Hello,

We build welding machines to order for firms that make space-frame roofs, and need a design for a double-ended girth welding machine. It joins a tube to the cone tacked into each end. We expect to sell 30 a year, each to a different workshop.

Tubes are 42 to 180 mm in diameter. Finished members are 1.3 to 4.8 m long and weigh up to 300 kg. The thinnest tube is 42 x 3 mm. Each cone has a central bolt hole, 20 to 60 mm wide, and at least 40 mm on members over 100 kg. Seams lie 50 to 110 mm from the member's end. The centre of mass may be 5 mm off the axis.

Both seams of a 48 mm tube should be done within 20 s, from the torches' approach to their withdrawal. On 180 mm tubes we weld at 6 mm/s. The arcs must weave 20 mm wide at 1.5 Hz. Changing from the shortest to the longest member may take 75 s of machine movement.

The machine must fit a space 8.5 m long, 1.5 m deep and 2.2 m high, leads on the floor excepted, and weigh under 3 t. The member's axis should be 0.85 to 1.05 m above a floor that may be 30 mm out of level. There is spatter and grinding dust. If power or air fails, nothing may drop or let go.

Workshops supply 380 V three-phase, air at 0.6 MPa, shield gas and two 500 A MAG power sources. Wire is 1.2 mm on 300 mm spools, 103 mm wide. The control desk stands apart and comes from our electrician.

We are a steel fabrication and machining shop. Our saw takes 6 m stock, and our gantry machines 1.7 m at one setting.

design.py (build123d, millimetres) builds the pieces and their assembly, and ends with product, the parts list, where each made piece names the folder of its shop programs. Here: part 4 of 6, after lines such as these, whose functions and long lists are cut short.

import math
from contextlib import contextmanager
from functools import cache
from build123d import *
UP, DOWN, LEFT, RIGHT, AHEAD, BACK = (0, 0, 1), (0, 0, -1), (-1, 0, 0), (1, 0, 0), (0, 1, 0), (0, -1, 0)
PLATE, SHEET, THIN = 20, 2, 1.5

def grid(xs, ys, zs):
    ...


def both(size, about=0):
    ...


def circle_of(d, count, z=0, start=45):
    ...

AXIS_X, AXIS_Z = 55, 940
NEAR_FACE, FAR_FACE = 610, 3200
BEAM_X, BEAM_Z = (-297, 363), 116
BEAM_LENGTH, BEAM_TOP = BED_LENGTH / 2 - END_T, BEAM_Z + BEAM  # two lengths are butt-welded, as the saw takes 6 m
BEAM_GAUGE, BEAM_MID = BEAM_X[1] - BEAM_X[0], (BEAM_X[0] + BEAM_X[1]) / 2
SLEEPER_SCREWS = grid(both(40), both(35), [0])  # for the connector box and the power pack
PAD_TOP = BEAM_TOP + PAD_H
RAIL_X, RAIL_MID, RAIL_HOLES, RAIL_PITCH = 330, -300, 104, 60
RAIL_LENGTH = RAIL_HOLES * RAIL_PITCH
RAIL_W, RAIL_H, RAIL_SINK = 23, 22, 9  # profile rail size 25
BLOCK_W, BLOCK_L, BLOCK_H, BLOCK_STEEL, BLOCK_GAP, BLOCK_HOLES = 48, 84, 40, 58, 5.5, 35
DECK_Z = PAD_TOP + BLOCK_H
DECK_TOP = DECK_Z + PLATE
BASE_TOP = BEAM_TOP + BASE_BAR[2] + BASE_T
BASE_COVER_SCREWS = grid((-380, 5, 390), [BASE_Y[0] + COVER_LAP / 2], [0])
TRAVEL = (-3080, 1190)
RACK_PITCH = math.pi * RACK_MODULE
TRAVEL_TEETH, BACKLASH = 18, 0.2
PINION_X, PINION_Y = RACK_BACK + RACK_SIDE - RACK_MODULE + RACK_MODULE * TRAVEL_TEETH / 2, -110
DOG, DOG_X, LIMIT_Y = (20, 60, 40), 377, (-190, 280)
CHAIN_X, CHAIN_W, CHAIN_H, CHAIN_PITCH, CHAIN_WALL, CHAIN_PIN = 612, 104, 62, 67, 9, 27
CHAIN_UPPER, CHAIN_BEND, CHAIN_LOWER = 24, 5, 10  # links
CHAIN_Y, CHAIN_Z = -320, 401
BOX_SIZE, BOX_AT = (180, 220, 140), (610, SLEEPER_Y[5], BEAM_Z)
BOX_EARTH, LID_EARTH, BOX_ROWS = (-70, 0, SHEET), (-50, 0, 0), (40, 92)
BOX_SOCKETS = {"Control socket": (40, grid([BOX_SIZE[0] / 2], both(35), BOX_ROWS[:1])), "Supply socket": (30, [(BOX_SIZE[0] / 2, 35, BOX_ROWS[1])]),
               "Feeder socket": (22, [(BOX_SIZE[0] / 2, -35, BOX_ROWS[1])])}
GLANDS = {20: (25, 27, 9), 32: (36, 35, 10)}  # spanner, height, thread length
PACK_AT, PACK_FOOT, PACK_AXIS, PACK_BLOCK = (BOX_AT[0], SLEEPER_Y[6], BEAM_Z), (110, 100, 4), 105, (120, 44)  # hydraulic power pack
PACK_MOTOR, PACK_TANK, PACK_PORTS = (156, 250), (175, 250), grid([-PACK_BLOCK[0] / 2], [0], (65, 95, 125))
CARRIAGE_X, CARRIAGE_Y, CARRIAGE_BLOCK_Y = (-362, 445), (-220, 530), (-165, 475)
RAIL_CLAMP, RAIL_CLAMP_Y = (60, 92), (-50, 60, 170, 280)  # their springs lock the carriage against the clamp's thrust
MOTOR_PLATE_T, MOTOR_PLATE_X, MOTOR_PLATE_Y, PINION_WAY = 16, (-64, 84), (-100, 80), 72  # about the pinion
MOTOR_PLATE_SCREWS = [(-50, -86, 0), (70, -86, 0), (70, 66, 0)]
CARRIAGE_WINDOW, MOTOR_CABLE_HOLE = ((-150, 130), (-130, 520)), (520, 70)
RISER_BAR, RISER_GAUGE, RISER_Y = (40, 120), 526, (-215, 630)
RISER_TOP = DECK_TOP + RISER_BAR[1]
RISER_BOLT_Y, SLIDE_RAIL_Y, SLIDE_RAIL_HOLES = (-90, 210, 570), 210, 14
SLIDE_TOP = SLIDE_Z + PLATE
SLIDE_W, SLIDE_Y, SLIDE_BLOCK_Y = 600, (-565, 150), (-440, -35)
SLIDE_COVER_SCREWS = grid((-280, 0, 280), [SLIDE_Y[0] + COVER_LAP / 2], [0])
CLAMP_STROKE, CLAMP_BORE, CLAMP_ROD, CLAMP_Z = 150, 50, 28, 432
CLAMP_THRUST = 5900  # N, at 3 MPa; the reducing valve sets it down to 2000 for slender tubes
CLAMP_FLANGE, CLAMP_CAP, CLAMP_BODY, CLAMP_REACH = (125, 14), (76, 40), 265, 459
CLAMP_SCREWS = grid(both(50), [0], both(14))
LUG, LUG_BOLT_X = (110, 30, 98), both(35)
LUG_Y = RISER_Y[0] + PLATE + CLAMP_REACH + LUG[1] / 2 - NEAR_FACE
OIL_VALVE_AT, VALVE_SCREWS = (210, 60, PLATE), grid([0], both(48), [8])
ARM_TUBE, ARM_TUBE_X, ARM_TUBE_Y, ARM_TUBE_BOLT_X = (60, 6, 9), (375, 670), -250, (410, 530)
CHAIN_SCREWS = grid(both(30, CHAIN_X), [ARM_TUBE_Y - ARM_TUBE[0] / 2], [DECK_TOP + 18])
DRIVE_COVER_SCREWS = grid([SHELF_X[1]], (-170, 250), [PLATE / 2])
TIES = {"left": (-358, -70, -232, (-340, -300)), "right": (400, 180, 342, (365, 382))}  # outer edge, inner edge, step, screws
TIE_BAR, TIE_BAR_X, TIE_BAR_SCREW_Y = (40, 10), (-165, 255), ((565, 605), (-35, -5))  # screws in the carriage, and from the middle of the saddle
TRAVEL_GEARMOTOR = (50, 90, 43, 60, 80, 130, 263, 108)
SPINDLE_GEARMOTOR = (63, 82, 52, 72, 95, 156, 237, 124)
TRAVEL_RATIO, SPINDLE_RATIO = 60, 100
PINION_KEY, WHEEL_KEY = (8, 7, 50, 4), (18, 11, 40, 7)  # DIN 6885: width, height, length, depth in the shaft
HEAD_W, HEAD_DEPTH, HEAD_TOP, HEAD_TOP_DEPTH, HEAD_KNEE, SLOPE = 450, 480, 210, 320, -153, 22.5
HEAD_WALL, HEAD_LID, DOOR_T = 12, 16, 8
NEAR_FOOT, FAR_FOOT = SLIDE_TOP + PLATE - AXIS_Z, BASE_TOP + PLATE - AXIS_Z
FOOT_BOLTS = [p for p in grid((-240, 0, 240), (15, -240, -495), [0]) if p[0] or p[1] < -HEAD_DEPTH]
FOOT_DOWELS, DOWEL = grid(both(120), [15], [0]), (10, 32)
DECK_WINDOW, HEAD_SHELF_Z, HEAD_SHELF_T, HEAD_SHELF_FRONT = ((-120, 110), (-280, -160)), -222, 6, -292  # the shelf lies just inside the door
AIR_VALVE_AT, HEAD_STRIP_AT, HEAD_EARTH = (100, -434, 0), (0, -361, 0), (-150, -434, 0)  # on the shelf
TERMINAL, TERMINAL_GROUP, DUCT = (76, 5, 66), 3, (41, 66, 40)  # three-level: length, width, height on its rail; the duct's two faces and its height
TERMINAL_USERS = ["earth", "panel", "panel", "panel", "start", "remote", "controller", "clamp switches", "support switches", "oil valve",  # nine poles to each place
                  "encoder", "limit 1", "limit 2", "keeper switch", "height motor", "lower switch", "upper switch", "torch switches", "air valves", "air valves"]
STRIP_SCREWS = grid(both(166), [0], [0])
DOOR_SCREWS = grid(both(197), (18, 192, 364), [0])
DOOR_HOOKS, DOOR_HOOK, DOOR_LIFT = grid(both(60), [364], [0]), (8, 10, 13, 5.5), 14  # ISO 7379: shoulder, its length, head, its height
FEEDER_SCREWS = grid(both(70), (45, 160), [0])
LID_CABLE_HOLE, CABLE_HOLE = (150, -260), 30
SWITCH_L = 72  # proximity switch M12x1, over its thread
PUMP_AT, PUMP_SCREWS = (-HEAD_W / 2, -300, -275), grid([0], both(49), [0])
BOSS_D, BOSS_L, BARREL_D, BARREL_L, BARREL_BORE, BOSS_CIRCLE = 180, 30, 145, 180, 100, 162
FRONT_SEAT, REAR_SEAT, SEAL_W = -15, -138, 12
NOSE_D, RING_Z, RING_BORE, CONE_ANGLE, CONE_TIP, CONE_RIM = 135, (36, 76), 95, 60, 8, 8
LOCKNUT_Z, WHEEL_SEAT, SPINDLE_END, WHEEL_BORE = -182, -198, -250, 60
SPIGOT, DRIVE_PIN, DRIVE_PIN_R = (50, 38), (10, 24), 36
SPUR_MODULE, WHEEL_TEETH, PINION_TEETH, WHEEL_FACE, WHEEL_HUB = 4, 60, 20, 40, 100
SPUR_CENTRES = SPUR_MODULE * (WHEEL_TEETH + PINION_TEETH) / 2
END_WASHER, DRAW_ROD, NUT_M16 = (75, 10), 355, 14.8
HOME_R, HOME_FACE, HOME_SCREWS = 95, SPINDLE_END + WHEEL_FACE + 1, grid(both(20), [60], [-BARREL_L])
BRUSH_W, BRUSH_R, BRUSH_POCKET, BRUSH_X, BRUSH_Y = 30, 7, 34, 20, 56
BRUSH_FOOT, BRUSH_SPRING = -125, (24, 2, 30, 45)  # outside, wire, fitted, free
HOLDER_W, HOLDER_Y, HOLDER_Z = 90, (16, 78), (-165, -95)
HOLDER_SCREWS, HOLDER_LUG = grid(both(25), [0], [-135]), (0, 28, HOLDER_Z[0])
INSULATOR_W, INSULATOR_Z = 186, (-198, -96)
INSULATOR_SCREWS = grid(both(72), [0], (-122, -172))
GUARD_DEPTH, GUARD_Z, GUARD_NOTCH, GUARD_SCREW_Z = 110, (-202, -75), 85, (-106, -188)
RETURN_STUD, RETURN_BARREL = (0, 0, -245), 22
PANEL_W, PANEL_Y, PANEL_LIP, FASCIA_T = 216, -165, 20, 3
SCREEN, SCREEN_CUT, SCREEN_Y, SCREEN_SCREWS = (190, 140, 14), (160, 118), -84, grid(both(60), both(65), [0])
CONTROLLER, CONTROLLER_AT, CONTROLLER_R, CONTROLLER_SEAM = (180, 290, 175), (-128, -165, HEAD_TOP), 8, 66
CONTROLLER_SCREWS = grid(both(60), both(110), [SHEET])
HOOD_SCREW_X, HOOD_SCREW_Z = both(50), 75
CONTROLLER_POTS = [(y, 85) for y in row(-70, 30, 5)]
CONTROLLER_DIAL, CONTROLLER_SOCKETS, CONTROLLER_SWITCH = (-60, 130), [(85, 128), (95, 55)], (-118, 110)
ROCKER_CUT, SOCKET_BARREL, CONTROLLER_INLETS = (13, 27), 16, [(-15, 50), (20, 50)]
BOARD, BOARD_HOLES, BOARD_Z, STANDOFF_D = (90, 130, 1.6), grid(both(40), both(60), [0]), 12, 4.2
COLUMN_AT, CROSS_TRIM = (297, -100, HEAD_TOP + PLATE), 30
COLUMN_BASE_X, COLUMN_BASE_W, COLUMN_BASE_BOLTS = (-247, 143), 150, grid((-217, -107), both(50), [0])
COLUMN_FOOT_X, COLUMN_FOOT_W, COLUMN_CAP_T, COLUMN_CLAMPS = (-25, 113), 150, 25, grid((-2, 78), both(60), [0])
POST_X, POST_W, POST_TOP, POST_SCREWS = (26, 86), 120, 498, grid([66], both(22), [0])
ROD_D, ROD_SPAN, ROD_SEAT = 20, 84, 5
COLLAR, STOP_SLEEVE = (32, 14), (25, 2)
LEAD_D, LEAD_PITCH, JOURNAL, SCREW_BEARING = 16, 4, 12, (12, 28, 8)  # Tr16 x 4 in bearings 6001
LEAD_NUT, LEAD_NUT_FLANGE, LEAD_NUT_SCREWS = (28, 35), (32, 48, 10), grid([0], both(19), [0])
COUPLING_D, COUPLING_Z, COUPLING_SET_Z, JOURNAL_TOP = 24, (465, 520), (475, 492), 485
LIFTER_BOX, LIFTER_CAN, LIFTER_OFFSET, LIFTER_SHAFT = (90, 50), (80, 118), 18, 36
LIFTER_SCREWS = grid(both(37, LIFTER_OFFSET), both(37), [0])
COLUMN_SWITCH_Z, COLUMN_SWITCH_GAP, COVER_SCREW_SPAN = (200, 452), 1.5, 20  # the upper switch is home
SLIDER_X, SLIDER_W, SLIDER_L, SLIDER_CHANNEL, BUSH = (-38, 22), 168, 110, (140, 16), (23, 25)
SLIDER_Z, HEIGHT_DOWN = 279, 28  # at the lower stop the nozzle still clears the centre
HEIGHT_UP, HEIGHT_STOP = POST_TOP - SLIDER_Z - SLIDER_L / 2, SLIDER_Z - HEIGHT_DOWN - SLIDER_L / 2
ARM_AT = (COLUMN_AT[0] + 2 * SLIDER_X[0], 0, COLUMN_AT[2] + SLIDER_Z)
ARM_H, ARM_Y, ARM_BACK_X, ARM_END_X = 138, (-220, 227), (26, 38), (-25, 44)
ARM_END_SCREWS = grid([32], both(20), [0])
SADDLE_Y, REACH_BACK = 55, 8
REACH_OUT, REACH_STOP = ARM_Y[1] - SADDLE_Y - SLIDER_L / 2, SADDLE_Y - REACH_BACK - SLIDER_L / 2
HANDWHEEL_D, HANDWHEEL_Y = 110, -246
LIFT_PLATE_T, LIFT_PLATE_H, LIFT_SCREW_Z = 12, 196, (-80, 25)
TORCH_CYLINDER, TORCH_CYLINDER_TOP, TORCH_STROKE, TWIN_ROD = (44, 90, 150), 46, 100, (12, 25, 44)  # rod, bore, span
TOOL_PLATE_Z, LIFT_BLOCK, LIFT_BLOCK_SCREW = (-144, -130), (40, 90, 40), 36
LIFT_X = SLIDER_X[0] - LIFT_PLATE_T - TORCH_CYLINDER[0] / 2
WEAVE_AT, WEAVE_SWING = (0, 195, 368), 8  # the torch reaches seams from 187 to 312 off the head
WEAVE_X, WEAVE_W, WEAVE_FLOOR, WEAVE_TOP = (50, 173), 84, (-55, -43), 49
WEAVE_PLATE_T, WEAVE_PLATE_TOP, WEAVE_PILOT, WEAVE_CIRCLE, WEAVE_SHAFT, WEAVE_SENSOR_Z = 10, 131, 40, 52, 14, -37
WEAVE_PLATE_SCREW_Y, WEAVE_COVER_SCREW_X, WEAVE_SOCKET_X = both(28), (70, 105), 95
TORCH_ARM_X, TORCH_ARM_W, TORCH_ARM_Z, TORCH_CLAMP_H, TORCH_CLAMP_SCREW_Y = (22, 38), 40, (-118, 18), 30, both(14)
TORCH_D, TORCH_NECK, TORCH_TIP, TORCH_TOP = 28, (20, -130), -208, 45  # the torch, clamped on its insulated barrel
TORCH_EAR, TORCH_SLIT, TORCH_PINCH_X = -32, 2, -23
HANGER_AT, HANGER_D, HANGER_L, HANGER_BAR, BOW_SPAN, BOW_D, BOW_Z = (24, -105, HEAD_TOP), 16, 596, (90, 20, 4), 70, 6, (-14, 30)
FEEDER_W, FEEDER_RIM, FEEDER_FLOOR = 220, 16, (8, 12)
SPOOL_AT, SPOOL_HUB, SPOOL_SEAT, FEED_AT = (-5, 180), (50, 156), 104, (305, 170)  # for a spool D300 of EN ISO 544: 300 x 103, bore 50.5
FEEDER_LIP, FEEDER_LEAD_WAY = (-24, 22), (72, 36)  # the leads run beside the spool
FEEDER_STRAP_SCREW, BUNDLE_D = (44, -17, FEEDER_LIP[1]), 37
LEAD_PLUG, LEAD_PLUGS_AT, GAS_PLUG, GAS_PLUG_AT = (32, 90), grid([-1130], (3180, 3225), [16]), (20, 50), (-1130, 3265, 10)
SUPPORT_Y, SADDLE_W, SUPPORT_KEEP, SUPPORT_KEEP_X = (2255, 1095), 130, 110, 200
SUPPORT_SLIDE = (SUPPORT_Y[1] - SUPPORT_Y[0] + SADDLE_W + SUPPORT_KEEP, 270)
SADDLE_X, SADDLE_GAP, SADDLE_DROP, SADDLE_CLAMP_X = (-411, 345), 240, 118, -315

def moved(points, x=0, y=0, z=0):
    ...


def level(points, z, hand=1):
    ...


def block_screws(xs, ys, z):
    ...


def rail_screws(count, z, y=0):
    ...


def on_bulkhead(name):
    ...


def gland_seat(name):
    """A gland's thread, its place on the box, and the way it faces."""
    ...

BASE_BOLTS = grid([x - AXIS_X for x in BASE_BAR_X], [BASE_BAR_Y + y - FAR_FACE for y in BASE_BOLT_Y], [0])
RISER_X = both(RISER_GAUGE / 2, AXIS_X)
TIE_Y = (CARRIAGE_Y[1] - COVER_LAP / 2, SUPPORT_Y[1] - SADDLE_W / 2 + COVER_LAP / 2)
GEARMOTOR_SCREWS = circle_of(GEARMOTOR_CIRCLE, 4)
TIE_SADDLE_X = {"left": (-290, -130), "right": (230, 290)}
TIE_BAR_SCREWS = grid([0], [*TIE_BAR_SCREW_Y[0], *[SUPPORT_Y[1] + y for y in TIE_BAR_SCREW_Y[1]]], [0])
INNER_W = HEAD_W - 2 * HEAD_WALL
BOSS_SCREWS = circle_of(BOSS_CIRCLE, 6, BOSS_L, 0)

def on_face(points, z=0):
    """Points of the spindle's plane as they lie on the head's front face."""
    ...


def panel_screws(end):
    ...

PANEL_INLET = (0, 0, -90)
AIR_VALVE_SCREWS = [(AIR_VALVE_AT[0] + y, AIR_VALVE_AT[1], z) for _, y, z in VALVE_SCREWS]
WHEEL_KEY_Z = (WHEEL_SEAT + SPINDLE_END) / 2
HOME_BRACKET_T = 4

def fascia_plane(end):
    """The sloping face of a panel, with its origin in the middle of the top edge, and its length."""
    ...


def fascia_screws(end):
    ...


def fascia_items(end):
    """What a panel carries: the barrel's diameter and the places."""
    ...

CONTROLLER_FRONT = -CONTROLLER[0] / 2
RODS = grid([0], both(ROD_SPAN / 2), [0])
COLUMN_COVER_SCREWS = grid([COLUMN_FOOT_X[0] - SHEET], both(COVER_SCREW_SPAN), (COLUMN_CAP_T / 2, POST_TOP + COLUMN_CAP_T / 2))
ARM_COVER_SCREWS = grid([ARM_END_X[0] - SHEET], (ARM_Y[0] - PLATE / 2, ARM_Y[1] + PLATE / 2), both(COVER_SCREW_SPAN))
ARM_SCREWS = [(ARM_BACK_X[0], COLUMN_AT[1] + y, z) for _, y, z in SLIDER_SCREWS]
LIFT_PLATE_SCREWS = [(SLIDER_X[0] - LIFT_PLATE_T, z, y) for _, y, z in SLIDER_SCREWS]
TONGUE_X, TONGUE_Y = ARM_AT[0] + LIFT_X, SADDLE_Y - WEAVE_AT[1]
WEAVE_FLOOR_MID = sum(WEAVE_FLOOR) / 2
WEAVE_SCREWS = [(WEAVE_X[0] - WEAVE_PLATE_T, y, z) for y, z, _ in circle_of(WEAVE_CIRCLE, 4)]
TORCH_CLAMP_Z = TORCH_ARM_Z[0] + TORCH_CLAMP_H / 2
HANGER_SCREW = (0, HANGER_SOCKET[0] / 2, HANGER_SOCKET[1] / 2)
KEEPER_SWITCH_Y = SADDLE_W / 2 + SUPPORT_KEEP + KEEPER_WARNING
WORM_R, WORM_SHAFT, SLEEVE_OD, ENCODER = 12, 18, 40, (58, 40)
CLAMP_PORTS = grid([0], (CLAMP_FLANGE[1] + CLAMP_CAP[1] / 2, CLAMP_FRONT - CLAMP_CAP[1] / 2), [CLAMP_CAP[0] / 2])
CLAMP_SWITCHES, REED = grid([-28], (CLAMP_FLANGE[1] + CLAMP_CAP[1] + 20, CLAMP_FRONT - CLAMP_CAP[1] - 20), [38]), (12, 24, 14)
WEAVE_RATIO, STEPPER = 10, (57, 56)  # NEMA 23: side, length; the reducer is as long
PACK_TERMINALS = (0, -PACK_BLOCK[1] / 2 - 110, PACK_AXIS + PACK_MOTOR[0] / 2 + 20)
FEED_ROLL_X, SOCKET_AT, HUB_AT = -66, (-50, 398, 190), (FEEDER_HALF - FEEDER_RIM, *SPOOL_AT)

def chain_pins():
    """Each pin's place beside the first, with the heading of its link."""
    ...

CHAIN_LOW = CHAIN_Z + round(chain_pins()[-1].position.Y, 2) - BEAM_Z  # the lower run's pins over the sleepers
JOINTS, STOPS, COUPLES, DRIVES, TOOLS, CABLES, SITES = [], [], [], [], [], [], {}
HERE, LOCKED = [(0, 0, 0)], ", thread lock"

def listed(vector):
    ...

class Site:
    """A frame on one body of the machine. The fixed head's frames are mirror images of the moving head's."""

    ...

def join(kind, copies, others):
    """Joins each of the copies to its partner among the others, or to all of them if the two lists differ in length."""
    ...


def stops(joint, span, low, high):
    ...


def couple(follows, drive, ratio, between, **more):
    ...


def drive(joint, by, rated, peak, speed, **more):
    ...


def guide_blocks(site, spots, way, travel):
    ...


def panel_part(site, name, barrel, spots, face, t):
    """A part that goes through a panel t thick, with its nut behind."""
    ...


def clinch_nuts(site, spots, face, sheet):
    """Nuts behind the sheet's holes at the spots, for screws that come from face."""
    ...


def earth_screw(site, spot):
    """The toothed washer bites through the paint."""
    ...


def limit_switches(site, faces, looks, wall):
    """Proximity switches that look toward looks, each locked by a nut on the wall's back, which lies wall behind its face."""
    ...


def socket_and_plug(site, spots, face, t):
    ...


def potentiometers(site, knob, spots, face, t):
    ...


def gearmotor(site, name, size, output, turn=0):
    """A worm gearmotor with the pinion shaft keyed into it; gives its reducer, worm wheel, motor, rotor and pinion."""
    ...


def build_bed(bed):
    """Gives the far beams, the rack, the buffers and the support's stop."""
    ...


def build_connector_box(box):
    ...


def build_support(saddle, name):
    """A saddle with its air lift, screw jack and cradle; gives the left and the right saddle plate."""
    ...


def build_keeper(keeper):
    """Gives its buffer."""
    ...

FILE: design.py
def build_carriage(bed, carriage, head):
    """Gives the carriage plate and the travel drive."""
    deck, top, slide = carriage.at((0, 0, PLATE)), carriage.at((0, 0, RISER_TOP - DECK_Z)), head.at((0, 0, SLIDE_TOP - AXIS_Z))
    seat = deck.at((PINION_X, PINION_Y, 0))
    plate = carriage.put("Carriage plate")
    carriage.sunk_screws(6, 20, block_screws(both(RAIL_X), CARRIAGE_BLOCK_Y + RAIL_CLAMP_Y, PLATE))
    carriage.put("Tie bar", grid(TIE_BAR_X, [0], [0]), way=DOWN, travel=40)
    carriage.sunk_screws(8, 20, [p for x in TIE_BAR_X for p in moved(TIE_BAR_SCREWS, x, z=PLATE)])
    limit_switches(carriage, grid([DOG_X], LIMIT_Y, [BEAM_TOP + DOG[2] + 2 - DECK_Z]), DOWN, DECK_TOP - BEAM_TOP - DOG[2] - 2)
    join("press", deck.put("Cable bush", [(*MOTOR_CABLE_HOLE, 0)], travel=20), plate)
    with seat.bench("travel drive"):
        unit = gearmotor(seat.at((0, 0, MOTOR_PLATE_T)), "Travel", TRAVEL_GEARMOTOR, TRAVEL_RATIO)
        seat.put("Motor plate", way=DOWN, travel=90)
        seat.sunk_screws(8, 20, GEARMOTOR_SCREWS, DOWN, locked=True)
    seat.cap_screws(10, 30, MOTOR_PLATE_SCREWS, rise=MOTOR_PLATE_T, locked=True)
    with top.bench("riser"):
        wall = top.put("Riser wall", [(AXIS_X, RISER_Y[0] + PLATE, 0)])
        join("weld", top.put("Riser bar", grid(RISER_X, [0], [0])), wall)
    top.sunk_screws(12, 120, grid(RISER_X, RISER_BOLT_Y, [0]))
    top.put("Slide rail", grid(RISER_X, [SLIDE_RAIL_Y], [0]))
    top.cap_screws(6, 20, [p for x in RISER_X for p in moved(rail_screws(SLIDE_RAIL_HOLES, RAIL_H - RAIL_SINK, SLIDE_RAIL_Y), x)])
    carriage.put("Oil valve", [OIL_VALVE_AT])
    carriage.cap_screws(6, 20, moved(VALVE_SCREWS, *OIL_VALVE_AT))
    cylinder = top.at((AXIS_X, RISER_Y[0] + PLATE, CLAMP_Z - RISER_TOP))
    rod = cylinder.at(body=head.body)
    clamp = cylinder.step(cylinder.add("Clamp cylinder") + rod.add("Clamp rod"))
    cylinder.cap_screws(10, 30, CLAMP_SCREWS, AHEAD, CLAMP_FLANGE[1])
    slide.put("Clamp lug", [(0, LUG_Y, -PLATE)], way=AHEAD, travel=60)
    rod.put("Thin nut M20", [(0, CLAMP_REACH + LUG[1], 0)], AHEAD, travel=20)
    for y in SLIDE_BLOCK_Y:
        guide_blocks(slide, grid(both(RISER_GAUGE / 2), [y], [-PLATE - BLOCK_H]), AHEAD, 70 - y)
    slide.put("Slide plate")
    slide.sunk_screws(6, 20, block_screws(both(RISER_GAUGE / 2), SLIDE_BLOCK_Y, 0))
    slide.sunk_screws(12, 30, grid(LUG_BOLT_X, [LUG_Y], [0]))
    slide.put("Slide cover")
    slide.button_screws(5, 10, SLIDE_COVER_SCREWS, rise=SHEET)
    deck.put("Chain arm", [(0, ARM_TUBE_Y, ARM_TUBE[0] / 2)])
    deck.put("Oil distributor", [(ARM_TUBE_BOLT_X[0], ARM_TUBE_Y, ARM_TUBE[1])], way=LEFT, travel=90)
    deck.cap_screws(8, 80, [(ARM_TUBE_BOLT_X[0], ARM_TUBE_Y, ARM_TUBE[0])])
    deck.cap_screws(8, 20, [(ARM_TUBE_BOLT_X[1], ARM_TUBE_Y, ARM_TUBE[1])], beyond=ARM_TUBE[0])
    chain = carriage.at((CHAIN_X, CHAIN_Y, CHAIN_Z - DECK_Z))
    chain.step(chain.add("Drag chain") + chain.add("Chain pins") + chain.add("Chain bolts"), UP, 400)
    carriage.cap_screws(6, 12, moved(CHAIN_SCREWS, z=-DECK_Z), BACK, 4)
    deck.put("Drive cover", travel=300)
    carriage.button_screws(5, 10, DRIVE_COVER_SCREWS, RIGHT, SHEET)
    for side, (_, _, _, screws) in TIES.items():
        deck.put(f"{side.title()} tie cover", path=[(0, 0, 30), (math.copysign(20, screws[0]), 140, 0), (0, 0, 300)])
        deck.button_screws(5, 10, grid(screws, TIE_Y[:1], [SHEET]) + grid(TIE_SADDLE_X[side], TIE_Y[1:], [SHEET]))
    rod.joint("clamp", "slide", carriage, AHEAD, (-CLAMP_STROKE, 0))
    stops("clamp", (-CLAMP_STROKE, 0), clamp, clamp)
    drive("clamp", clamp, CLAMP_THRUST, CLAMP_THRUST, 40, brake=True)  # the valve's pilot check holds it, not a brake
    SITES.update({"clamp cylinder": cylinder, "chain": chain})
    return plate, unit


def build_spindle(axis, spindle, name):
    """The spindle cartridge, screwed into the front wall."""
    with axis.bench(f"{name} cartridge"):
        housing = axis.put("Bearing housing")
        front = axis.step(axis.add("Front cup", [(0, 0, FRONT_SEAT)]) + spindle.add("Front cone", [(0, 0, FRONT_SEAT)]), UP, 60)
        rear = axis.step(axis.add("Rear cup", [(0, 0, REAR_SEAT)], DOWN) + spindle.add("Rear cone", [(0, 0, REAR_SEAT)], DOWN), DOWN, 60)
        seals = axis.put("Front seal", [(0, 0, BOSS_L - SEAL_W)], travel=20) + axis.put("Rear seal", [(0, 0, SEAL_W - BARREL_L)], DOWN, travel=20)
        with spindle.bench(f"{name} spindle"):
            shaft = spindle.put("Spindle")
            join("press", spindle.put("Current ring", travel=60) + spindle.put("Dowel 10x24", [(DRIVE_PIN_R, 0, RING_Z[1] - DRIVE_PIN[1] / 2 - 4)], travel=30), shaft)
        spindle.put("Seal sleeve", way=DOWN, travel=100)
        spindle.put("Locknut", [(0, 0, LOCKNUT_Z)], DOWN, travel=80)
        join("press", front[:1] + rear[:1] + seals, housing)
        join("press", front[1:] + rear[1:], shaft)  # the rear cone has a transition fit, so that the locknut can preload it
    axis.sunk_screws(8, 40, BOSS_SCREWS, beyond=RING_Z[1])
    spindle.joint(spindle.body, "hinge", axis, UP)
    return shaft


def build_brushes(head, name):
    with head.bench(f"{name} brush holder", path=[(0, 0, -14), (0, 220, 0)]):
        holder = head.put("Brush holder")
        head.put("Brush insulator", way=BACK)
        head.sunk_screws(8, 20, HOLDER_SCREWS, BACK)
        head.put("Washer M8", [HOLDER_LUG], DOWN, travel=10)
        head.cap_screws(8, 12, [HOLDER_LUG], DOWN, 1.6)
        head.put("Brush spring", grid(both(BRUSH_X), [BRUSH_Y], [BRUSH_FOOT - BRUSH_SPRING[2]]), travel=70)
        for turn in (0, 180):
            head.put("Brush", [(0, BRUSH_Y, 0)], turn=turn, travel=40)
    head.cap_screws(6, 35, INSULATOR_SCREWS, AHEAD, HOLDER_Y[0], HOLDER_Y[1])
    head.put("Brush guard", way=AHEAD)
    for s in (1, -1):
        head.button_screws(4, 10, grid([s * INSULATOR_W / 2], [HOLDER_Y[0] / 2], GUARD_SCREW_Z), (s, 0, 0), THIN)


def build_head(head, name):
    """The welded box with its spindle, and in the fixed head the drive."""
    foot = head.at((0, 0, NEAR_FOOT if name == "near" else FAR_FOOT))
    deck, shelf = foot.at((0, 0, -PLATE)), head.at((0, 0, HEAD_SHELF_Z))
    door = head.at((0, -HEAD_DEPTH, HEAD_KNEE), Vector(BACK).rotate(Axis.X, -SLOPE))
    axis = head.at(z=AHEAD, turn=180).unmirrored(0)
    spindle, end = axis.at(body="tail spindle" if name == "near" else "spindle"), SPINDLE_END - (name == "far")
    with head.bench(f"{name} head"):
        plate = foot.put("Head foot")
        front = head.put(f"{name.title()} front wall")
        sides = head.put(f"{name.title()} panel wall", [(-HEAD_W / 2, 0, 0)]) + head.put(f"{name.title()} side wall", [(INNER_W / 2, 0, 0)])
        back = head.put(f"{name.title()} back wall", [(0, -HEAD_DEPTH, 0)])
        join("weld", front + sides + back, plate)
        join("weld", shelf.put("Head shelf"), sides + back)
        frame, lid = door.put("Door frame", [(0, 0, -DOOR_T)]), head.put("Head lid", [(0, 0, HEAD_TOP)])
        for piece in (front, back, frame, lid):
            join("weld", piece, sides)
        join("weld", head.put("Hanger socket", [HANGER_AT], travel=20), lid)
        join("press", head.put("Cable bush", [(*LID_CABLE_HOLE, HEAD_TOP)], travel=20), lid)
        panel_part(head, "Return terminal", RETURN_BARREL, [RETURN_STUD], AHEAD, PLATE)
        if name == "far":
            flange = head.at((0, -PLATE, -SPUR_CENTRES), BACK, 180).unmirrored(0)
            with head.bench("spindle drive", path=[(0, -30, 0), (0, 0, -600)]):
                unit = gearmotor(flange, "Spindle", SPINDLE_GEARMOTOR, SPINDLE_RATIO, 180 / PINION_TEETH)
            head.sunk_screws(8, 25, on_face(GEARMOTOR_SCREWS, -SPUR_CENTRES), AHEAD, locked=True)
    foot.cap_screws(10, 35, FOOT_BOLTS)
    join("press", foot.put("Dowel 10x32", moved(FOOT_DOWELS, z=-DOWEL[1]), travel=40), plate)
    shaft = build_spindle(axis, spindle, name)
    if name == "far":
        with axis.bench("home switch", DOWN, 350):
            axis.put("Home bracket", [(0, 0, -BARREL_L)])
            limit_switches(axis, [(0, HOME_R, HOME_FACE)], DOWN, -BARREL_L - HOME_FACE)
        axis.cap_screws(5, 12, HOME_SCREWS, DOWN, HOME_BRACKET_T)
        join("press", spindle.put("Wheel key", [(WHEEL_BORE / 2 - WHEEL_KEY[3], 0, WHEEL_KEY_Z)], way=RIGHT, travel=20), shaft)
        wheel = spindle.put("Spindle wheel", way=DOWN, travel=350)
        couple("spindle pinion", "spindle", WHEEL_TEETH / PINION_TEETH, unit[4:] + wheel)
        drive("spindle", unit[2:4], 280, 450, 28)
        head.put("Oil pump", [PUMP_AT], way=LEFT)
        head.cap_screws(6, 16, moved(PUMP_SCREWS, *PUMP_AT), LEFT, 8)
    with spindle.bench(f"{name} centre", travel=400):
        centre = spindle.put("Centre", [(0, 0, RING_Z[1])])
        spindle.put("Draw rod" + LOCKED, [(0, 0, RING_Z[1] - SPIGOT[1] + 28)], way=DOWN, travel=40)
    spindle.put("End washer", [(0, 0, end)], way=DOWN, travel=40)
    spindle.put("Nut M16", [(0, 0, end - END_WASHER[1])], DOWN, travel=30)
    spindle.put("Thin nut M16", [(0, 0, end - END_WASHER[1] - NUT_M16)], DOWN, travel=20)
    build_brushes(head, name)
    shelf.put("Air valves", [AIR_VALVE_AT], turn=90, path=[(0, 60, 0), (0, 0, 110), (0, -250, 0)])
    shelf.cap_screws(6, 16, AIR_VALVE_SCREWS)
    shelf.put("Terminal strip", [HEAD_STRIP_AT], path=[(0, 0, 110), (0, -250, 0)])
    shelf.button_screws(4, 10, moved(STRIP_SCREWS, *HEAD_STRIP_AT), rise=4)
    earth_screw(shelf, HEAD_EARTH)
    door.put("Door hook", moved(DOOR_HOOKS, z=-DOOR_T), travel=20)
    door.put("Door", path=[(0, DOOR_LIFT, 0), (0, 0, 200)])
    door.button_screws(6, 16, DOOR_SCREWS)
    TOOLS.append({"on": centre[0], "at": listed(spindle.point((0, 0, RING_Z[1] + 60))), "payload_kg": 150})
    SITES.update({f"{name} head": head, f"{name} deck": deck, f"{name} shelf": shelf, f"{name} axis": axis})
    build_feeder(door.unmirrored(0), name)


def build_feeder(door, name):
    roll, hub = door.at((0, *FEED_AT), body=f"{name} feed roll"), [HUB_AT]
    unit = door.step(door.add("Feeder frame") + door.add("Feeder drive") + roll.add("Feed roll") + door.add("Torch socket") + door.add("Hub brake", hub, LEFT) + door.add("Spool hub", hub, LEFT) + door.add("Feeder fittings"))
    door.put("Washer M8", level(FEEDER_SCREWS, FEEDER_FLOOR[1]), travel=10)
    door.cap_screws(8, 25, FEEDER_SCREWS, rise=FEEDER_FLOOR[1] + 1.6)
    roll.joint(roll.body, "hinge", door, RIGHT)
    drive(roll.body, unit[1:3], 3, 6, 860)
    SITES[f"{name} feeder"] = door


def build_panel(head, name):
    panel = head.at((-HEAD_W / 2, PANEL_Y, HEAD_TOP)).unmirrored()
    plane = fascia_plane(name)[0]
    face = panel.at(plane.origin, plane.z_dir)
    with panel.bench(f"{name} panel housing", LEFT):
        housing = panel.put(f"{name.title()} panel housing")
        clinch_nuts(face, fascia_screws(name)[:2], UP, housing)
        with panel.bench(f"{name} panel side", BACK):
            side = join("weld", panel.put(f"{name.title()} panel side"), housing)
            clinch_nuts(face, fascia_screws(name)[2:], UP, side)
    panel.button_screws(6, 12, panel_screws(name), LEFT, SHEET)
    join("press", panel.put("Cable bush", moved([PANEL_INLET], -SHEET), LEFT, travel=20), housing)
    with face.bench(f"{name} fascia"):
        face.put(f"{name.title()} fascia")
        for part, (barrel, spots) in fascia_items(name).items():
            if part == "Potentiometer":
                potentiometers(face, "Large knob", level(spots, FASCIA_T), UP, FASCIA_T)
            else:
                panel_part(face, part, barrel, level(spots, FASCIA_T), UP, FASCIA_T)
        if name == "far":
            face.put("Touch screen", [(0, SCREEN_Y, FASCIA_T)], travel=50)
            face.button_screws(4, 8, moved(SCREEN_SCREWS, y=SCREEN_Y), DOWN)
    face.button_screws(4, 8, fascia_screws(name), rise=FASCIA_T)
    SITES.update({f"{name} panel": panel, f"{name} fascia": face})


def build_controller(head, name):
    box = head.at(CONTROLLER_AT).unmirrored()

    def front(spots):
        return [(CONTROLLER_FRONT, *p) for p in spots]

    with box.bench(f"{name} controller"):
        chassis = box.put("Controller chassis")
        join("press", box.put("Standoff", BOARD_HOLES, way=DOWN, travel=20), chassis)
        for s in (1, -1):
            clinch_nuts(box, grid(HOOD_SCREW_X, [s * (CONTROLLER[1] / 2 - THIN)], [HOOD_SCREW_Z]), (0, s, 0), chassis)
        box.put("Controller fascia", way=LEFT)
        potentiometers(box, "Small knob", front(CONTROLLER_POTS), LEFT, 2 * SHEET)
        potentiometers(box, "Large knob", front([CONTROLLER_DIAL]), LEFT, 2 * SHEET)
        socket_and_plug(box, front(CONTROLLER_SOCKETS), LEFT, 2 * SHEET)
        socket_and_plug(box, [(CONTROLLER[0] / 2 - SHEET, *p) for p in CONTROLLER_INLETS], RIGHT, SHEET)
        join("snap", box.put("Rocker switch", front([CONTROLLER_SWITCH]), LEFT, 90, travel=30), chassis)
        box.put("Weave board", [(0, 0, BOARD_Z)])
        box.button_screws(3, 6, BOARD_HOLES, rise=BOARD_Z + BOARD[2])
    box.button_screws(6, 12, CONTROLLER_SCREWS)
    box.put("Controller hood")
    for s in (1, -1):
        box.button_screws(4, 8, grid(HOOD_SCREW_X, [s * CONTROLLER[1] / 2], [HOOD_SCREW_Z]), (0, s, 0))
    SITES[f"{name} controller"] = box


def build_slider(site, label, way, travel):
    """A slider with its bushes and nut; gives the slider and the nut."""
    z = SLIDER_L / 2
    with site.bench(label, way, travel):
        slider = site.put("Slider")
        for s in (1, -1):
            join("press", site.put("Long bush", level(RODS, s * z), (0, 0, -s), way=(0, 0, s), travel=30), slider)
        nut = site.put("Lead nut", [(0, 0, -z)], way=DOWN, travel=40)
        site.cap_screws(5, 20, LEAD_NUT_SCREWS, DOWN, z + LEAD_NUT_FLANGE[2], locked=True)
    return slider, nut


def stop_collars(site, sleeve, foot, z, travel):
    """On each rod a sleeve that stands at foot, and on it a collar that ends at z."""
    site.put(sleeve, level(RODS, foot), travel=travel)
    collars = site.put("Shaft collar", level(RODS, z - COLLAR[1]), travel=travel)
    site.set_screws(6, 8, moved(level(RODS, z - COLLAR[1] / 2), -ROD_D / 2), LEFT)
    return collars


def screw_bearing(site, screw, seat, piece):
    """The two rings of a bearing 6001 in a seat of the piece; gives the inner one."""
    rings = site.step(site.add("Bearing outer ring", seat, DOWN) + Site(screw.body, site.origin, site.axes).add("Bearing inner ring", seat, DOWN), UP, 20)
    join("press", rings[:1], piece)
    return rings[1:]


def build_column(head, name):
    base = head.at(COLUMN_AT)
    column = base.at(body=f"{name} column")
    screw, cap, slider = column.at(body=f"{name} height screw"), column.at((0, 0, POST_TOP)), column.at((0, 0, SLIDER_Z), body=f"{name} arm")
    motor = cap.at((0, 0, COLUMN_CAP_T))
    plate = base.put("Column base")
    base.cap_screws(12, 35, COLUMN_BASE_BOLTS)
    with column.bench(f"{name} column"):
        foot = column.put("Column foot")
        inner = screw_bearing(column, screw, [(0, 0, COLUMN_CAP_T)], foot)
        column.put("Column post")
        column.sunk_screws(8, 30, POST_SCREWS, DOWN)
        column.put("Column rod", level(RODS, COLUMN_CAP_T - ROD_SEAT), travel=20)
        column.sunk_screws(8, 25, RODS, DOWN)
        collars = stop_collars(column, "Column sleeve", COLUMN_CAP_T, HEIGHT_STOP, 500)
        lead = join("press", screw.put("Height screw", travel=20), inner)
        block_, nut = build_slider(slider, f"{name} column slider", UP, 320)
        screw.put("Coupling", [(0, 0, COUPLING_Z[0])], travel=40)
        top = cap.put("Column cap", travel=40)
        cap.sunk_screws(8, 30, level(POST_SCREWS, COLUMN_CAP_T))
        cap.sunk_screws(8, 25, level(RODS, COLUMN_CAP_T))
        unit = motor.step(motor.add("Height motor") + motor.at(body=screw.body).add("Height motor shaft"), UP, 60)
        motor.cap_screws(6, 60, LIFTER_SCREWS, rise=LIFTER_BOX[1])
        screw.set_screws(5, 6, grid([0.5 - JOURNAL / 2], [0], COUPLING_SET_Z), LEFT)
        limit_switches(column, grid([SLIDER_X[1] + COLUMN_SWITCH_GAP], [0], COLUMN_SWITCH_Z), LEFT, POST_X[1] - SLIDER_X[1] - COLUMN_SWITCH_GAP)
        column.put("Column cover", way=LEFT, travel=30)
        column.button_screws(4, 8, COLUMN_COVER_SCREWS, LEFT)
    column.put("Washer M10", level(COLUMN_CLAMPS, -PLATE), DOWN, travel=10)
    clamps = column.cap_screws(10, 40, COLUMN_CLAMPS, DOWN, PLATE + 2)
    column.joint(f"{name} cross trim", "slide", head, RIGHT, both(CROSS_TRIM), holds_by=clamps[:1] + plate)
    stops(f"{name} cross trim", both(CROSS_TRIM), clamps[:1] + plate, clamps[:1] + plate)
    slider.joint(f"{name} torch height", "slide", column, UP, (-HEIGHT_DOWN, HEIGHT_UP))
    stops(f"{name} torch height", (-HEIGHT_DOWN, HEIGHT_UP), block_ + collars[:1], block_ + top)
    screw.joint(screw.body, "hinge", column, UP)
    couple(screw.body, f"{name} torch height", -360 / LEAD_PITCH, lead + nut, unit=True)
    drive(f"{name} torch height", unit, 1000, 1500, 4)
    SITES.update({f"{name} column": column, f"{name} height motor": motor})


def build_arm(head, name):
    arm = head.at(ARM_AT, body=f"{name} arm")
    screw, saddle = arm.at(z=AHEAD, body=f"{name} handwheel"), arm.at((0, SADDLE_Y, 0), body=f"{name} saddle")
    along, ends = arm.at(z=AHEAD), [arm.at((0, y, 0), way) for y, way in zip(ARM_Y, (AHEAD, BACK))]
    arm.put("Arm back", way=LEFT, travel=30)
    arm.sunk_screws(6, 16, ARM_SCREWS, LEFT)
    with arm.bench(f"{name} arm", LEFT, 60):
        inner = screw_bearing(ends[0], screw, HERE, ends[0].put("Arm end"))
        along.put("Arm rod", level(RODS, ARM_Y[0] - ROD_SEAT), travel=20)
        ends[0].sunk_screws(8, 20, level(RODS, -PLATE), DOWN)
        collars = stop_collars(along, "Arm sleeve", ARM_Y[0], REACH_STOP, 480)
        lead = screw.put("Reach screw", travel=70)
        slider, nut = build_slider(saddle.at(z=AHEAD), f"{name} arm slider", UP, 260)
        with along.bench(f"{name} arm end", UP, 30):
            end = ends[1].put("Arm end")
            inner += screw_bearing(ends[1], screw, HERE, end)
        ends[1].sunk_screws(8, 20, level(RODS, -PLATE), DOWN)
        join("press", inner, lead)
    for site in ends:
        site.sunk_screws(6, 25, level(ARM_END_SCREWS, -PLATE), DOWN)
    wheel = screw.at((0, 0, HANDWHEEL_Y), DOWN)
    wheel.unmirrored().put("Handwheel", travel=40)
    wheel.set_screws(5, 8, [(0.5 - JOURNAL / 2, 0, 10)], LEFT)
    arm.put("Arm cover", way=LEFT, travel=30)
    arm.button_screws(4, 8, ARM_COVER_SCREWS, LEFT)
    saddle.put("Lift plate", way=LEFT, travel=30)
    saddle.sunk_screws(6, 16, LIFT_PLATE_SCREWS, LEFT)
    span = (-REACH_BACK, REACH_OUT)
    saddle.joint(f"{name} torch reach", "slide", arm, AHEAD, span)
    stops(f"{name} torch reach", span, slider + collars[:1], slider + end)
    screw.joint(screw.body, "hinge", arm, UP, [-360 * end / LEAD_PITCH for end in span[::-1]])
    couple(f"{name} torch reach", screw.body, -LEAD_PITCH / 360, nut + lead, unit=True)
    build_torch(head, saddle.at((LIFT_X, 0, 0)).unmirrored(), name)


def build_torch(head, cylinder, name):
    lift, weave = cylinder.at(body=f"{name} lift"), head.at(WEAVE_AT, body=f"{name} lift")
    torch, rotor, x = weave.at(body=f"{name} torch"), weave.at(body=f"{name} weave rotor"), WEAVE_X[0] - WEAVE_PLATE_T
    unit = cylinder.step(cylinder.add("Torch cylinder") + lift.add("Torch piston"), LEFT, 30)
    cylinder.cap_screws(6, 50, grid([4 - TORCH_CYLINDER[0] / 2], [0], LIFT_SCREW_Z), LEFT)
    lift.put("Lift block", [(0, 0, TOOL_PLATE_Z[0])], way=DOWN, travel=30)
    with weave.bench(f"{name} weave unit", DOWN, 30):
        weave.put("Weave plate")
        motor = weave.step(weave.add("Weave motor") + rotor.add("Weave rotor") + torch.add("Weave shaft"), RIGHT, 40)
        weave.put("Centre switch", [(TORCH_ARM_X[1] + 1, 0, WEAVE_SENSOR_Z)], LEFT, way=RIGHT, travel=140)
        weave.put("Weave bracket", way=RIGHT, travel=20)
        weave.sunk_screws(5, 12, WEAVE_SCREWS + grid([x], WEAVE_PLATE_SCREW_Y, [WEAVE_FLOOR_MID]), LEFT, locked=True)
        with weave.bench(f"{name} weave cover"):
            cover = weave.unmirrored().put("Weave cover")
            join("weld", weave.unmirrored().put("Weave side", way=BACK), cover)
            socket_and_plug(weave, [(WEAVE_SOCKET_X, 0, WEAVE_TOP)], UP, THIN)
        for s in (1, -1):
            weave.button_screws(4, 8, grid(WEAVE_COVER_SCREW_X, [s * WEAVE_W / 2], [WEAVE_FLOOR_MID]), (0, s, 0), THIN)
    weave.cap_screws(6, 60, grid([TONGUE_X], both(LIFT_BLOCK_SCREW, TONGUE_Y), WEAVE_FLOOR[:1]), DOWN)
    with torch.bench(f"{name} torch arm", LEFT, 30):
        torch.put("Torch arm")
        clamp = torch.unmirrored().put("Torch clamp", [(0, 0, TORCH_CLAMP_Z)], way=LEFT, travel=20)
        torch.cap_screws(5, 25, grid(TORCH_ARM_X[1:], TORCH_CLAMP_SCREW_Y, [TORCH_CLAMP_Z]), RIGHT, locked=True)
    torch.set_screws(6, 10, [(sum(TORCH_ARM_X) / 2, 0, WEAVE_SHAFT / 2 - 0.5)], UP)
    gun = torch.step(torch.add("Torch") + torch.add("Nozzle"), UP, 260)
    torch.unmirrored().cap_screws(6, 35, [(TORCH_PINCH_X, TORCH_ARM_W / 2, TORCH_CLAMP_Z)], AHEAD)
    join("clamp", gun[:1], clamp)
    lift.joint(f"{name} torch lift", "slide", cylinder, UP, (-TORCH_STROKE, 0))
    stops(f"{name} torch lift", (-TORCH_STROKE, 0), unit, unit)
    drive(f"{name} torch lift", unit, 450, 590, 80)
    torch.joint(f"{name} weave", "hinge", weave, RIGHT, both(WEAVE_SWING))
    rotor.joint(rotor.body, "hinge", weave, RIGHT)
    couple(rotor.body, f"{name} weave", WEAVE_RATIO, motor[1:], unit=True)
    drive(f"{name} weave", motor[:2], 6, 10, 100)
    TOOLS.append({"on": gun[1], "at": listed(torch.point((0, 0, TORCH_TIP))), "payload_kg": 2})
    SITES.update({f"{name} torch cylinder": cylinder, f"{name} weave": weave, f"{name} torch": torch})


def build_hanger(head, name):
    foot = head.at(HANGER_AT)
    bar, legs = foot.at((0, 0, HANGER_L)), grid(both(BOW_SPAN / 2), [0], [0])
    foot.put("Hanger rod", travel=60)
    foot.set_screws(8, 10, [(0, HANGER_D / 2, HANGER_SCREW[2])], AHEAD)
    bar.put("Hanger bar", travel=20)
    bar.button_screws(6, 12, HERE, rise=HANGER_BAR[2])
    with bar.bench(f"{name} hanger bow", travel=30):
        bar.put("Hanger bow")
        bar.put("Nut M6", level(legs, HANGER_BAR[2]), way=DOWN, travel=30)
    bar.put("Nut M6", legs, DOWN, travel=20)


def build():
    bed, carriage, support = Site("bed"), Site("carriage", (0, 0, DECK_Z)), Site("support", (AXIS_X, SUPPORT_Y[0], DECK_Z))
    heads = {"near": Site("head", (AXIS_X, NEAR_FACE, AXIS_Z)), "far": Site("bed", (AXIS_X, FAR_FACE, AXIS_Z), (RIGHT, BACK, UP))}
    beams, rack, buffers, stop = build_bed(bed)
    build_connector_box(bed.at(BOX_AT))
    bed.put("Power pack", [PACK_AT])
    bed.cap_screws(6, 12, moved(SLEEPER_SCREWS, *PACK_AT), rise=PACK_FOOT[2])
    for y in sorted((*CARRIAGE_BLOCK_Y, *RAIL_CLAMP_Y, *SUPPORT_Y)):
        site, spots, travel = Site("support" if y == SUPPORT_Y[0] else "carriage"), grid(both(RAIL_X), [y], [PAD_TOP]), RAIL_MID + RAIL_LENGTH / 2 + BLOCK_L - y
        if y in RAIL_CLAMP_Y:
            site.put("Rail clamp", spots, way=AHEAD, travel=travel)
        else:
            guide_blocks(site, spots, AHEAD, travel)
    tied = carriage.at((AXIS_X, SUPPORT_Y[1], 0))
    far_saddle, _ = build_support(support, "far"), build_support(tied, "near")
    brake = support.screws("Set screw", 12, 70, [(SADDLE_CLAMP_X, 0, BEAM_TOP - DECK_Z)], UP, 70)
    support.joint("support slide", "slide", bed, AHEAD, SUPPORT_SLIDE, holds_by=brake + beams[:1])
    plate, unit = build_carriage(bed, carriage, heads["near"])
    keeper = build_keeper(tied.at((SUPPORT_KEEP_X, 0, 0)))
    stops("support slide", SUPPORT_SLIDE, far_saddle[1:] + keeper, far_saddle[:1] + stop)
    carriage.joint("travel", "slide", bed, AHEAD, TRAVEL, after={"support slide": SUPPORT_SLIDE[1]})
    stops("travel", TRAVEL, plate + buffers[:1], plate + buffers[1:])
    couple("travel pinion", "travel", 360 / (RACK_PITCH * TRAVEL_TEETH), unit[4:] + rack)
    drive("travel", unit[2:4], 2000, 3400, 64, brake=True)  # under the clamp's thrust the rail clamps hold it, not the motor's brake
    base = bed.at((AXIS_X, FAR_FACE, BASE_TOP))
    base.put("Base plate")
    base.sunk_screws(12, 30, BASE_BOLTS)
    base.put("Base cover")
    base.button_screws(5, 10, BASE_COVER_SCREWS, rise=SHEET)
    for name, head in heads.items():
        for part in (build_head, build_panel, build_column, build_arm, build_controller, build_hanger):
            part(head, name)
    bed.put("Lead plug", LEAD_PLUGS_AT, RIGHT, way=UP)
    bed.put("Gas plug", [GAS_PLUG_AT], RIGHT, way=UP)
    SITES.update({"bed": bed, "deck": Site("carriage"), "slide": Site("head"), "box": bed.at(BOX_AT), "pack": bed.at(PACK_AT)})


# ---------------------------------------------------------------- cables and hoses

RED_LEAD, BLACK_LEAD, GREY_LEAD, AIR_TUBE, OIL_TUBE = "#a8323c rubber", "black rubber", "#6f7275 plastic", "#1f6fd0 plastic", "#b4b6b2 plastic"
EARTH_LEAD, CONTROL_D = "#8fb020 plastic", 18


def via(site, *points):
    return [(site.body, site.point(p), None) for p in points]


def along(site, p, way):
    """A point that the cable passes in line with way."""
    return [(site.body, site.point(p), site.way(way))]


def cable(d, finish, run):
    """Where no line is given, the cable heads mostly along the longer of its two spans."""
    spans = [b[1] - a[1] for a, b in zip(run, run[1:])]
    trends = [a * a.length + b * b.length for a, b in zip(spans[:1] + spans, spans + spans[-1:])]
    ways = [trend if line is None else line * math.copysign(1, line.dot(trend)) for (_, _, line), trend in zip(run, trends)]
    CABLES.append({"d": d, "finish": finish, "through": [[body, listed(p), listed(way.normalized())] for (body, p, _), way in zip(run, ways)]})


def terminal_x(user):
    return TERMINAL[1] * TERMINAL_GROUP * (TERMINAL_USERS.index(user) - (len(TERMINAL_USERS) - 1) / 2)


def terminal(name, user):
    """The way down onto a device's own terminals."""
    return along(SITES[f"{name} shelf"], (terminal_x(user), HEAD_STRIP_AT[1], TERMINAL[2]), UP)


def up_to_terminal(name, user):
    """From the window under a head, over the duct."""
    shelf, x, y = SITES[f"{name} shelf"], terminal_x(user), HEAD_STRIP_AT[1]
    return along(shelf, (x, HEAD_SHELF_FRONT + 14, 0), UP) + along(shelf, (x, y + 38, TERMINAL[2] + 42), BACK) + terminal(name, user)


def up_to_duct(name):
    return via(SITES[f"{name} shelf"], (-90, -205, -90)) + along(SITES[f"{name} shelf"], (-100, HEAD_STRIP_AT[1] + DUCT[1], DUCT[2] / 2), BACK)

def from_box(gland, socket, k=0):
    """From the back of a socket out through a gland."""
    box, (m, p, face), (x, y, z) = SITES["box"], gland_seat(gland), BOX_SOCKETS[socket][1][k]
    inside, outside = Vector(p) - Vector(face) * GLANDS[m][2], Vector(p) + Vector(face) * GLANDS[m][1]
    return along(box, (x - 24, y, z), LEFT) + along(box, inside, face) + along(box, outside, face)


def from_bulkhead(name, k=0):
    x, y, z = on_bulkhead(name)[k]
    return along(SITES["bed"], (x - (24 if name == "Weld socket" else 20), y, z), LEFT)


def through_chain(x, lift):
    """Along the tray, and through the chain to its end on the carriage."""
    links, bend = chain_pins(), range(CHAIN_UPPER + CHAIN_BEND, CHAIN_UPPER - 2, -1)
    spots = [(links[k] * Pos(CHAIN_PITCH / 2, -lift)).position for k in (-2, *bend, 1)]
    return along(SITES["bed"], (CHAIN_X + x, 200, BEAM_Z + CHAIN_LOW - lift), BACK) + via(SITES["chain"], *[(x, p.X, p.Y) for p in spots])


def under_bed(s):
    """Over the floor and up through the pan's drain, s beside the middle of the bundle."""
    return via(SITES["bed"], (CHAIN_X + s, 1550, 12), (CHAIN_X + s, 1750, 10), (CHAIN_X + s, 2700, 10), (CHAIN_X + s - 8, 2900, 10), (520 + s, 3080 + s, 10),
               (350, 3243 + s, 10), (170, 3243 + s, 12), (58, 3243 + s, 62), (BEAM_MID, 3243 + s, 140), (BEAM_MID, 3290 + s, 230))


def into_head(x, y, over=250):
    """From the chain's end under the slide's cover and up through the slide plate."""
    return (via(SITES["deck"], (CHAIN_X - 15, -310 + y / 4, 412), (530, -256 + y, 414), (420, -262 + y, 414), (330, -268 + y, 425), (over + 18, -236, 468), (over - 4, -150, 478), (over - 20, -40, 474))
            + via(SITES["slide"], (max(x, 90) + 55, 230, 455), (max(x, 90) + 35, 335, 458), (x, 395, 530)))


FEEDER_LEADS = [(18, RED_LEAD, -7, -4), (12, BLACK_LEAD, 9, -4), (8, RED_LEAD, 1, 10)]  # weld lead, feeder's supply, shield gas: diameter, finish, place in the bundle


LEAD_RISE = [(580, -292, 436), (530, -258, 492), (405, -205, 584), (300, -85, 606), (210, -5, 640), (140, 40, 694)]  # from the chain; the last two follow the head
OIL_TIE = (20, -245, 365)


def cable_tie(body, centre, axis, d, finish):
    turn = Plane(centre, z_dir=axis)
    site = Site(body, turn.origin, (turn.x_dir, turn.y_dir, turn.z_dir))
    cable(3, finish, [point for x, y, z in circle_of(d + 3, 4, start=0) + [(d / 2 + 1.5, 0, 3)] for point in along(site, (x, y, z), (-y, x, 0))])


def feeder_sleeve(feeder):
    x, z = FEEDER_LEAD_WAY[0], FEEDER_LEAD_WAY[1] + 4
    cable(BUNDLE_D, BLACK_LEAD, via(feeder, (x, FEEDER_LIP[0] - 44, z), (x, FEEDER_LIP[0], z)))


def into_feeder(feeder, s, lift):
    x, z, end = FEEDER_LEAD_WAY[0] + s, FEEDER_LEAD_WAY[1] + 4 + lift, s + 2 * lift + 15
    return along(feeder, (x, FEEDER_LIP[0] - 44, z), AHEAD) + along(feeder, (x, 200, z), AHEAD) + along(feeder, (10, 275 + end, 55 + end), LEFT)


def lay_rail_clamps(valve):
    """The seat valve opens the rail clamps with the pump's full pressure; without current it drains them, and their springs grip."""
    deck, x, z, first, last = SITES["deck"], RAIL_X - RAIL_CLAMP[0] / 2, DECK_Z - 10, RAIL_CLAMP_Y[0], RAIL_CLAMP_Y[-1]
    cable(6, BLACK_LEAD, via(valve, (-27, 0, 19), (-55, 0, 19)) + via(deck, (115, 45, 345), (105, 20, 312), (150, first - 25, z - 4), (x - 30, first - 30, z), (x, first - 30, z)))
    cable(6, BLACK_LEAD, via(deck, *[(v, last + 30, z) for v in (x, x - 30, 30 - x, -x)]))
    for s in (1, -1):
        for a, b in zip(RAIL_CLAMP_Y, RAIL_CLAMP_Y[1:]):
            cable(6, BLACK_LEAD, along(deck, (s * x, a + 30, z), LEFT) + along(deck, (s * (x - 28), (a + b) / 2, z), AHEAD) + along(deck, (s * x, b - 30, z), LEFT))


def on_earth_screw(site, screw):
    x, y, z = screw
    return along(site, (x + 5, y, z + 3), LEFT)


def lay_chain():
    bed, deck, box, pack = (SITES[name] for name in ("bed", "deck", "box", "pack"))
    valve = deck.at((OIL_VALVE_AT[0], OIL_VALVE_AT[1], DECK_TOP))
    starts = [from_bulkhead("Weld socket") + via(bed, (CHAIN_X - 33, 500, 190)) + through_chain(-33, 10),
              from_box("feeder", "Feeder socket") + via(bed, (CHAIN_X, 760, 172), (CHAIN_X - 17, 600, 145)) + through_chain(-17, 10),
              from_bulkhead("Gas coupling") + via(bed, (CHAIN_X - 10, 460, 205)) + through_chain(-26, -10)]
    for (d, finish, s, lift), start in zip(FEEDER_LEADS, starts):
        rise = moved(LEAD_RISE, 0.7 * s + 0.4 * lift, 0.7 * s - 0.4 * lift, 0.8 * lift)
        cable(d, finish, start + via(deck, (587 + s, -345, 399 + lift), *rise[:-2]) + via(SITES["slide"], *rise[-2:]) + into_feeder(SITES["near feeder"], s, lift))
    for k, body in ((1, "carriage"), (2, "carriage"), (4, "head")):
        cable_tie(body, LEAD_RISE[k], Vector(LEAD_RISE[k + 1]) - Vector(LEAD_RISE[k - 1]), BUNDLE_D - 3, "#eceeee plastic")
    cable(18, BLACK_LEAD, from_bulkhead("Weld socket", 1) + via(bed, (CHAIN_X - 32, 615, 235), (CHAIN_X - 10, 400, 200)) + through_chain(0, 10) + into_head(110, 0) + return_end("near"))
    cable(CONTROL_D, BLACK_LEAD, from_box("near control", "Control socket") + via(bed, (CHAIN_X + 12, 600, 141)) + through_chain(19, 10) + into_head(50, 6, 228) + up_to_duct("near"))
    cable(8, AIR_TUBE, from_bulkhead("Air coupling") + via(bed, (CHAIN_X - 20, 400, 200)) + through_chain(-36, -10) + into_head(140, -14, 268) + air_inlet("near"))
    for d, gland, socket, x, lift, s in ((10, "travel", "Supply socket", 35, 10, -4), (7, "brake", "Control socket", 22, -10, 6)):
        hole = (MOTOR_CABLE_HOLE[0], MOTOR_CABLE_HOLE[1] + s)
        motor = via(deck, (640 + s, -310, 408), (646 + s, -215, 406), (630 + s, -120, 330), (600 + s, 0, 292), (560, 58 + s, 288)) + along(deck, (*hole, DECK_Z + 6), UP) + along(deck, (*hole, 381 + MOTOR_PLATE_T), UP)
        cable(d, GREY_LEAD, from_box(gland, socket) + via(bed, (CHAIN_X + x - 15, 720, 165)) + through_chain(x, lift) + motor)
    for k, (x, y, z) in enumerate(PACK_PORTS):  # return, the clamp's reduced pressure, full pressure
        inboard = along(pack, (x, y, z), LEFT) + along(pack, (x - 48, y - 60, z), BACK) + via(bed, (502, 900, BEAM_Z + z), (515, 560, BEAM_Z + z), (CHAIN_X - 35 + 10 * k, 370, 185 + 8 * k))
        port = via(valve, (16 * k - 16, -135, 85)) + along(valve, (16 * k - 16, -38, 19), AHEAD)
        cable(12, BLACK_LEAD, inboard + through_chain(12 * k - 15, -10) + into_head(0, 18 - 9 * k, 188 + 16 * k)[:6] + port)
    cable(10, GREY_LEAD, from_box("pack", "Supply socket") + along(pack, moved([PACK_TERMINALS], y=-140)[0], AHEAD) + along(pack, moved([PACK_TERMINALS], y=-40)[0], AHEAD))
    for k, (x, y, z) in enumerate(CLAMP_PORTS):
        side = along(valve, (-27, 30 * k - 15, 19), LEFT) + via(valve, (-72, 62 * k - 46, 80))
        cable(10, BLACK_LEAD, side + along(SITES["clamp cylinder"], (35, y, z + 10), LEFT) + along(SITES["clamp cylinder"], (11, y, z + 10), LEFT))
    lay_rail_clamps(valve)
    x, y, z = BOX_SOCKETS["Supply socket"][1][0]
    cable(4, EARTH_LEAD, along(box, (x - 24, y, z), LEFT) + via(box, (-10, 0, 50)) + on_earth_screw(box, BOX_EARTH))
    bond = moved([LID_EARTH], 5, z=BOX_SIZE[2] - 1)[0]
    cable(4, EARTH_LEAD, along(box, bond, RIGHT) + via(box, (0, -12, 105), (-35, 12, 70), (-20, -8, 30)) + on_earth_screw(box, BOX_EARTH))
    lay_carriage_sensors(valve)


def lay_carriage_sensors(valve):
    deck, slide, motor, cylinder = (SITES[name] for name in ("deck", "slide", "travel motor", "clamp cylinder"))
    y = TRAVEL_GEARMOTOR[6] + ENCODER[1] / 2
    sensors = [along(motor, (0, y, ENCODER[0] / 2), UP) + via(deck, (402, 260, 500), (354, 288, 460), (349, 345, 430))]
    sensors += [along(deck, (DOG_X, y, 388), UP) + via(deck, (354, y + 24, 414)) + (via(deck, (348, 300, 405)) if y < 0 else []) for y in LIMIT_Y]
    for k, (run, user) in enumerate(zip(sensors, ("encoder", "limit 1", "limit 2"))):
        round_riser = via(deck, (348, 420, 410 + 6 * k), (348, 620, 410 + 6 * k), (315, 660, 415 + 6 * k), (270, 630, 425))
        cable(5, GREY_LEAD, run + round_riser + via(slide, (120, 450, 450), (70 + 6 * k, 400, 500), (60 + 6 * k, 385, 560)) + up_to_terminal("near", user))
    top = PLATE + 2 + SWITCH_L + 8
    guard = along(SITES["keeper"], (0, KEEPER_SWITCH_Y, top), UP) + via(SITES["keeper"], (0, KEEPER_SWITCH_Y - 35, top + 28), (-5, 40, 72), (-15, -150, 28)) + via(deck, (235, 700, 346), (215, 560, 362))
    cable(5, GREY_LEAD, guard + via(slide, (120, 440, 440), (92, 400, 500), (88, 385, 560)) + up_to_terminal("near", "keeper switch"))
    cable(6, GREY_LEAD, along(valve, (0, 38, 22), AHEAD) + via(slide, (170, 300, 420), (70, 360, 480), (50, 370, 560)) + up_to_terminal("near", "oil valve"))
    for k, (x, y, z) in enumerate(CLAMP_SWITCHES):
        start = along(cylinder, (x - REED[0] / 2, y, z), LEFT) + along(cylinder, (x - 36 + 6 * k, y + 30, z), AHEAD)
        cable(4, GREY_LEAD, start + via(slide, (-25 + 6 * k, 300, 470), (-20 + 6 * k, 365, 520)) + up_to_terminal("near", "clamp switches"))


def return_end(name):
    x, _, z = RETURN_STUD
    return via(SITES[f"{name} head"], (120, -130, z - 90), (105, -50, z - 30)) + along(SITES[f"{name} head"], (x + RETURN_BARREL / 2, -31, z), LEFT)


def air_inlet(name):
    shelf, (x, y, _) = SITES[f"{name} shelf"], AIR_VALVE_AT
    return via(shelf, (185, HEAD_SHELF_FRONT + 22, -20), (196, HEAD_SHELF_FRONT - 25, 28)) + along(shelf, (196, y + 60, 22), BACK) + along(shelf, (x + 38, y + 17, 22), LEFT)


def air_outlet(name, valve, k):
    """The way down onto port k of the torch's valve (-1) or of the support's (1)."""
    x, y = AIR_VALVE_AT[0] + 18 * k - 9, AIR_VALVE_AT[1] + 13.5 * valve
    return via(SITES[f"{name} shelf"], (x, y + 55, 125 - 10 * valve)) + along(SITES[f"{name} shelf"], (x, y, 62), UP)
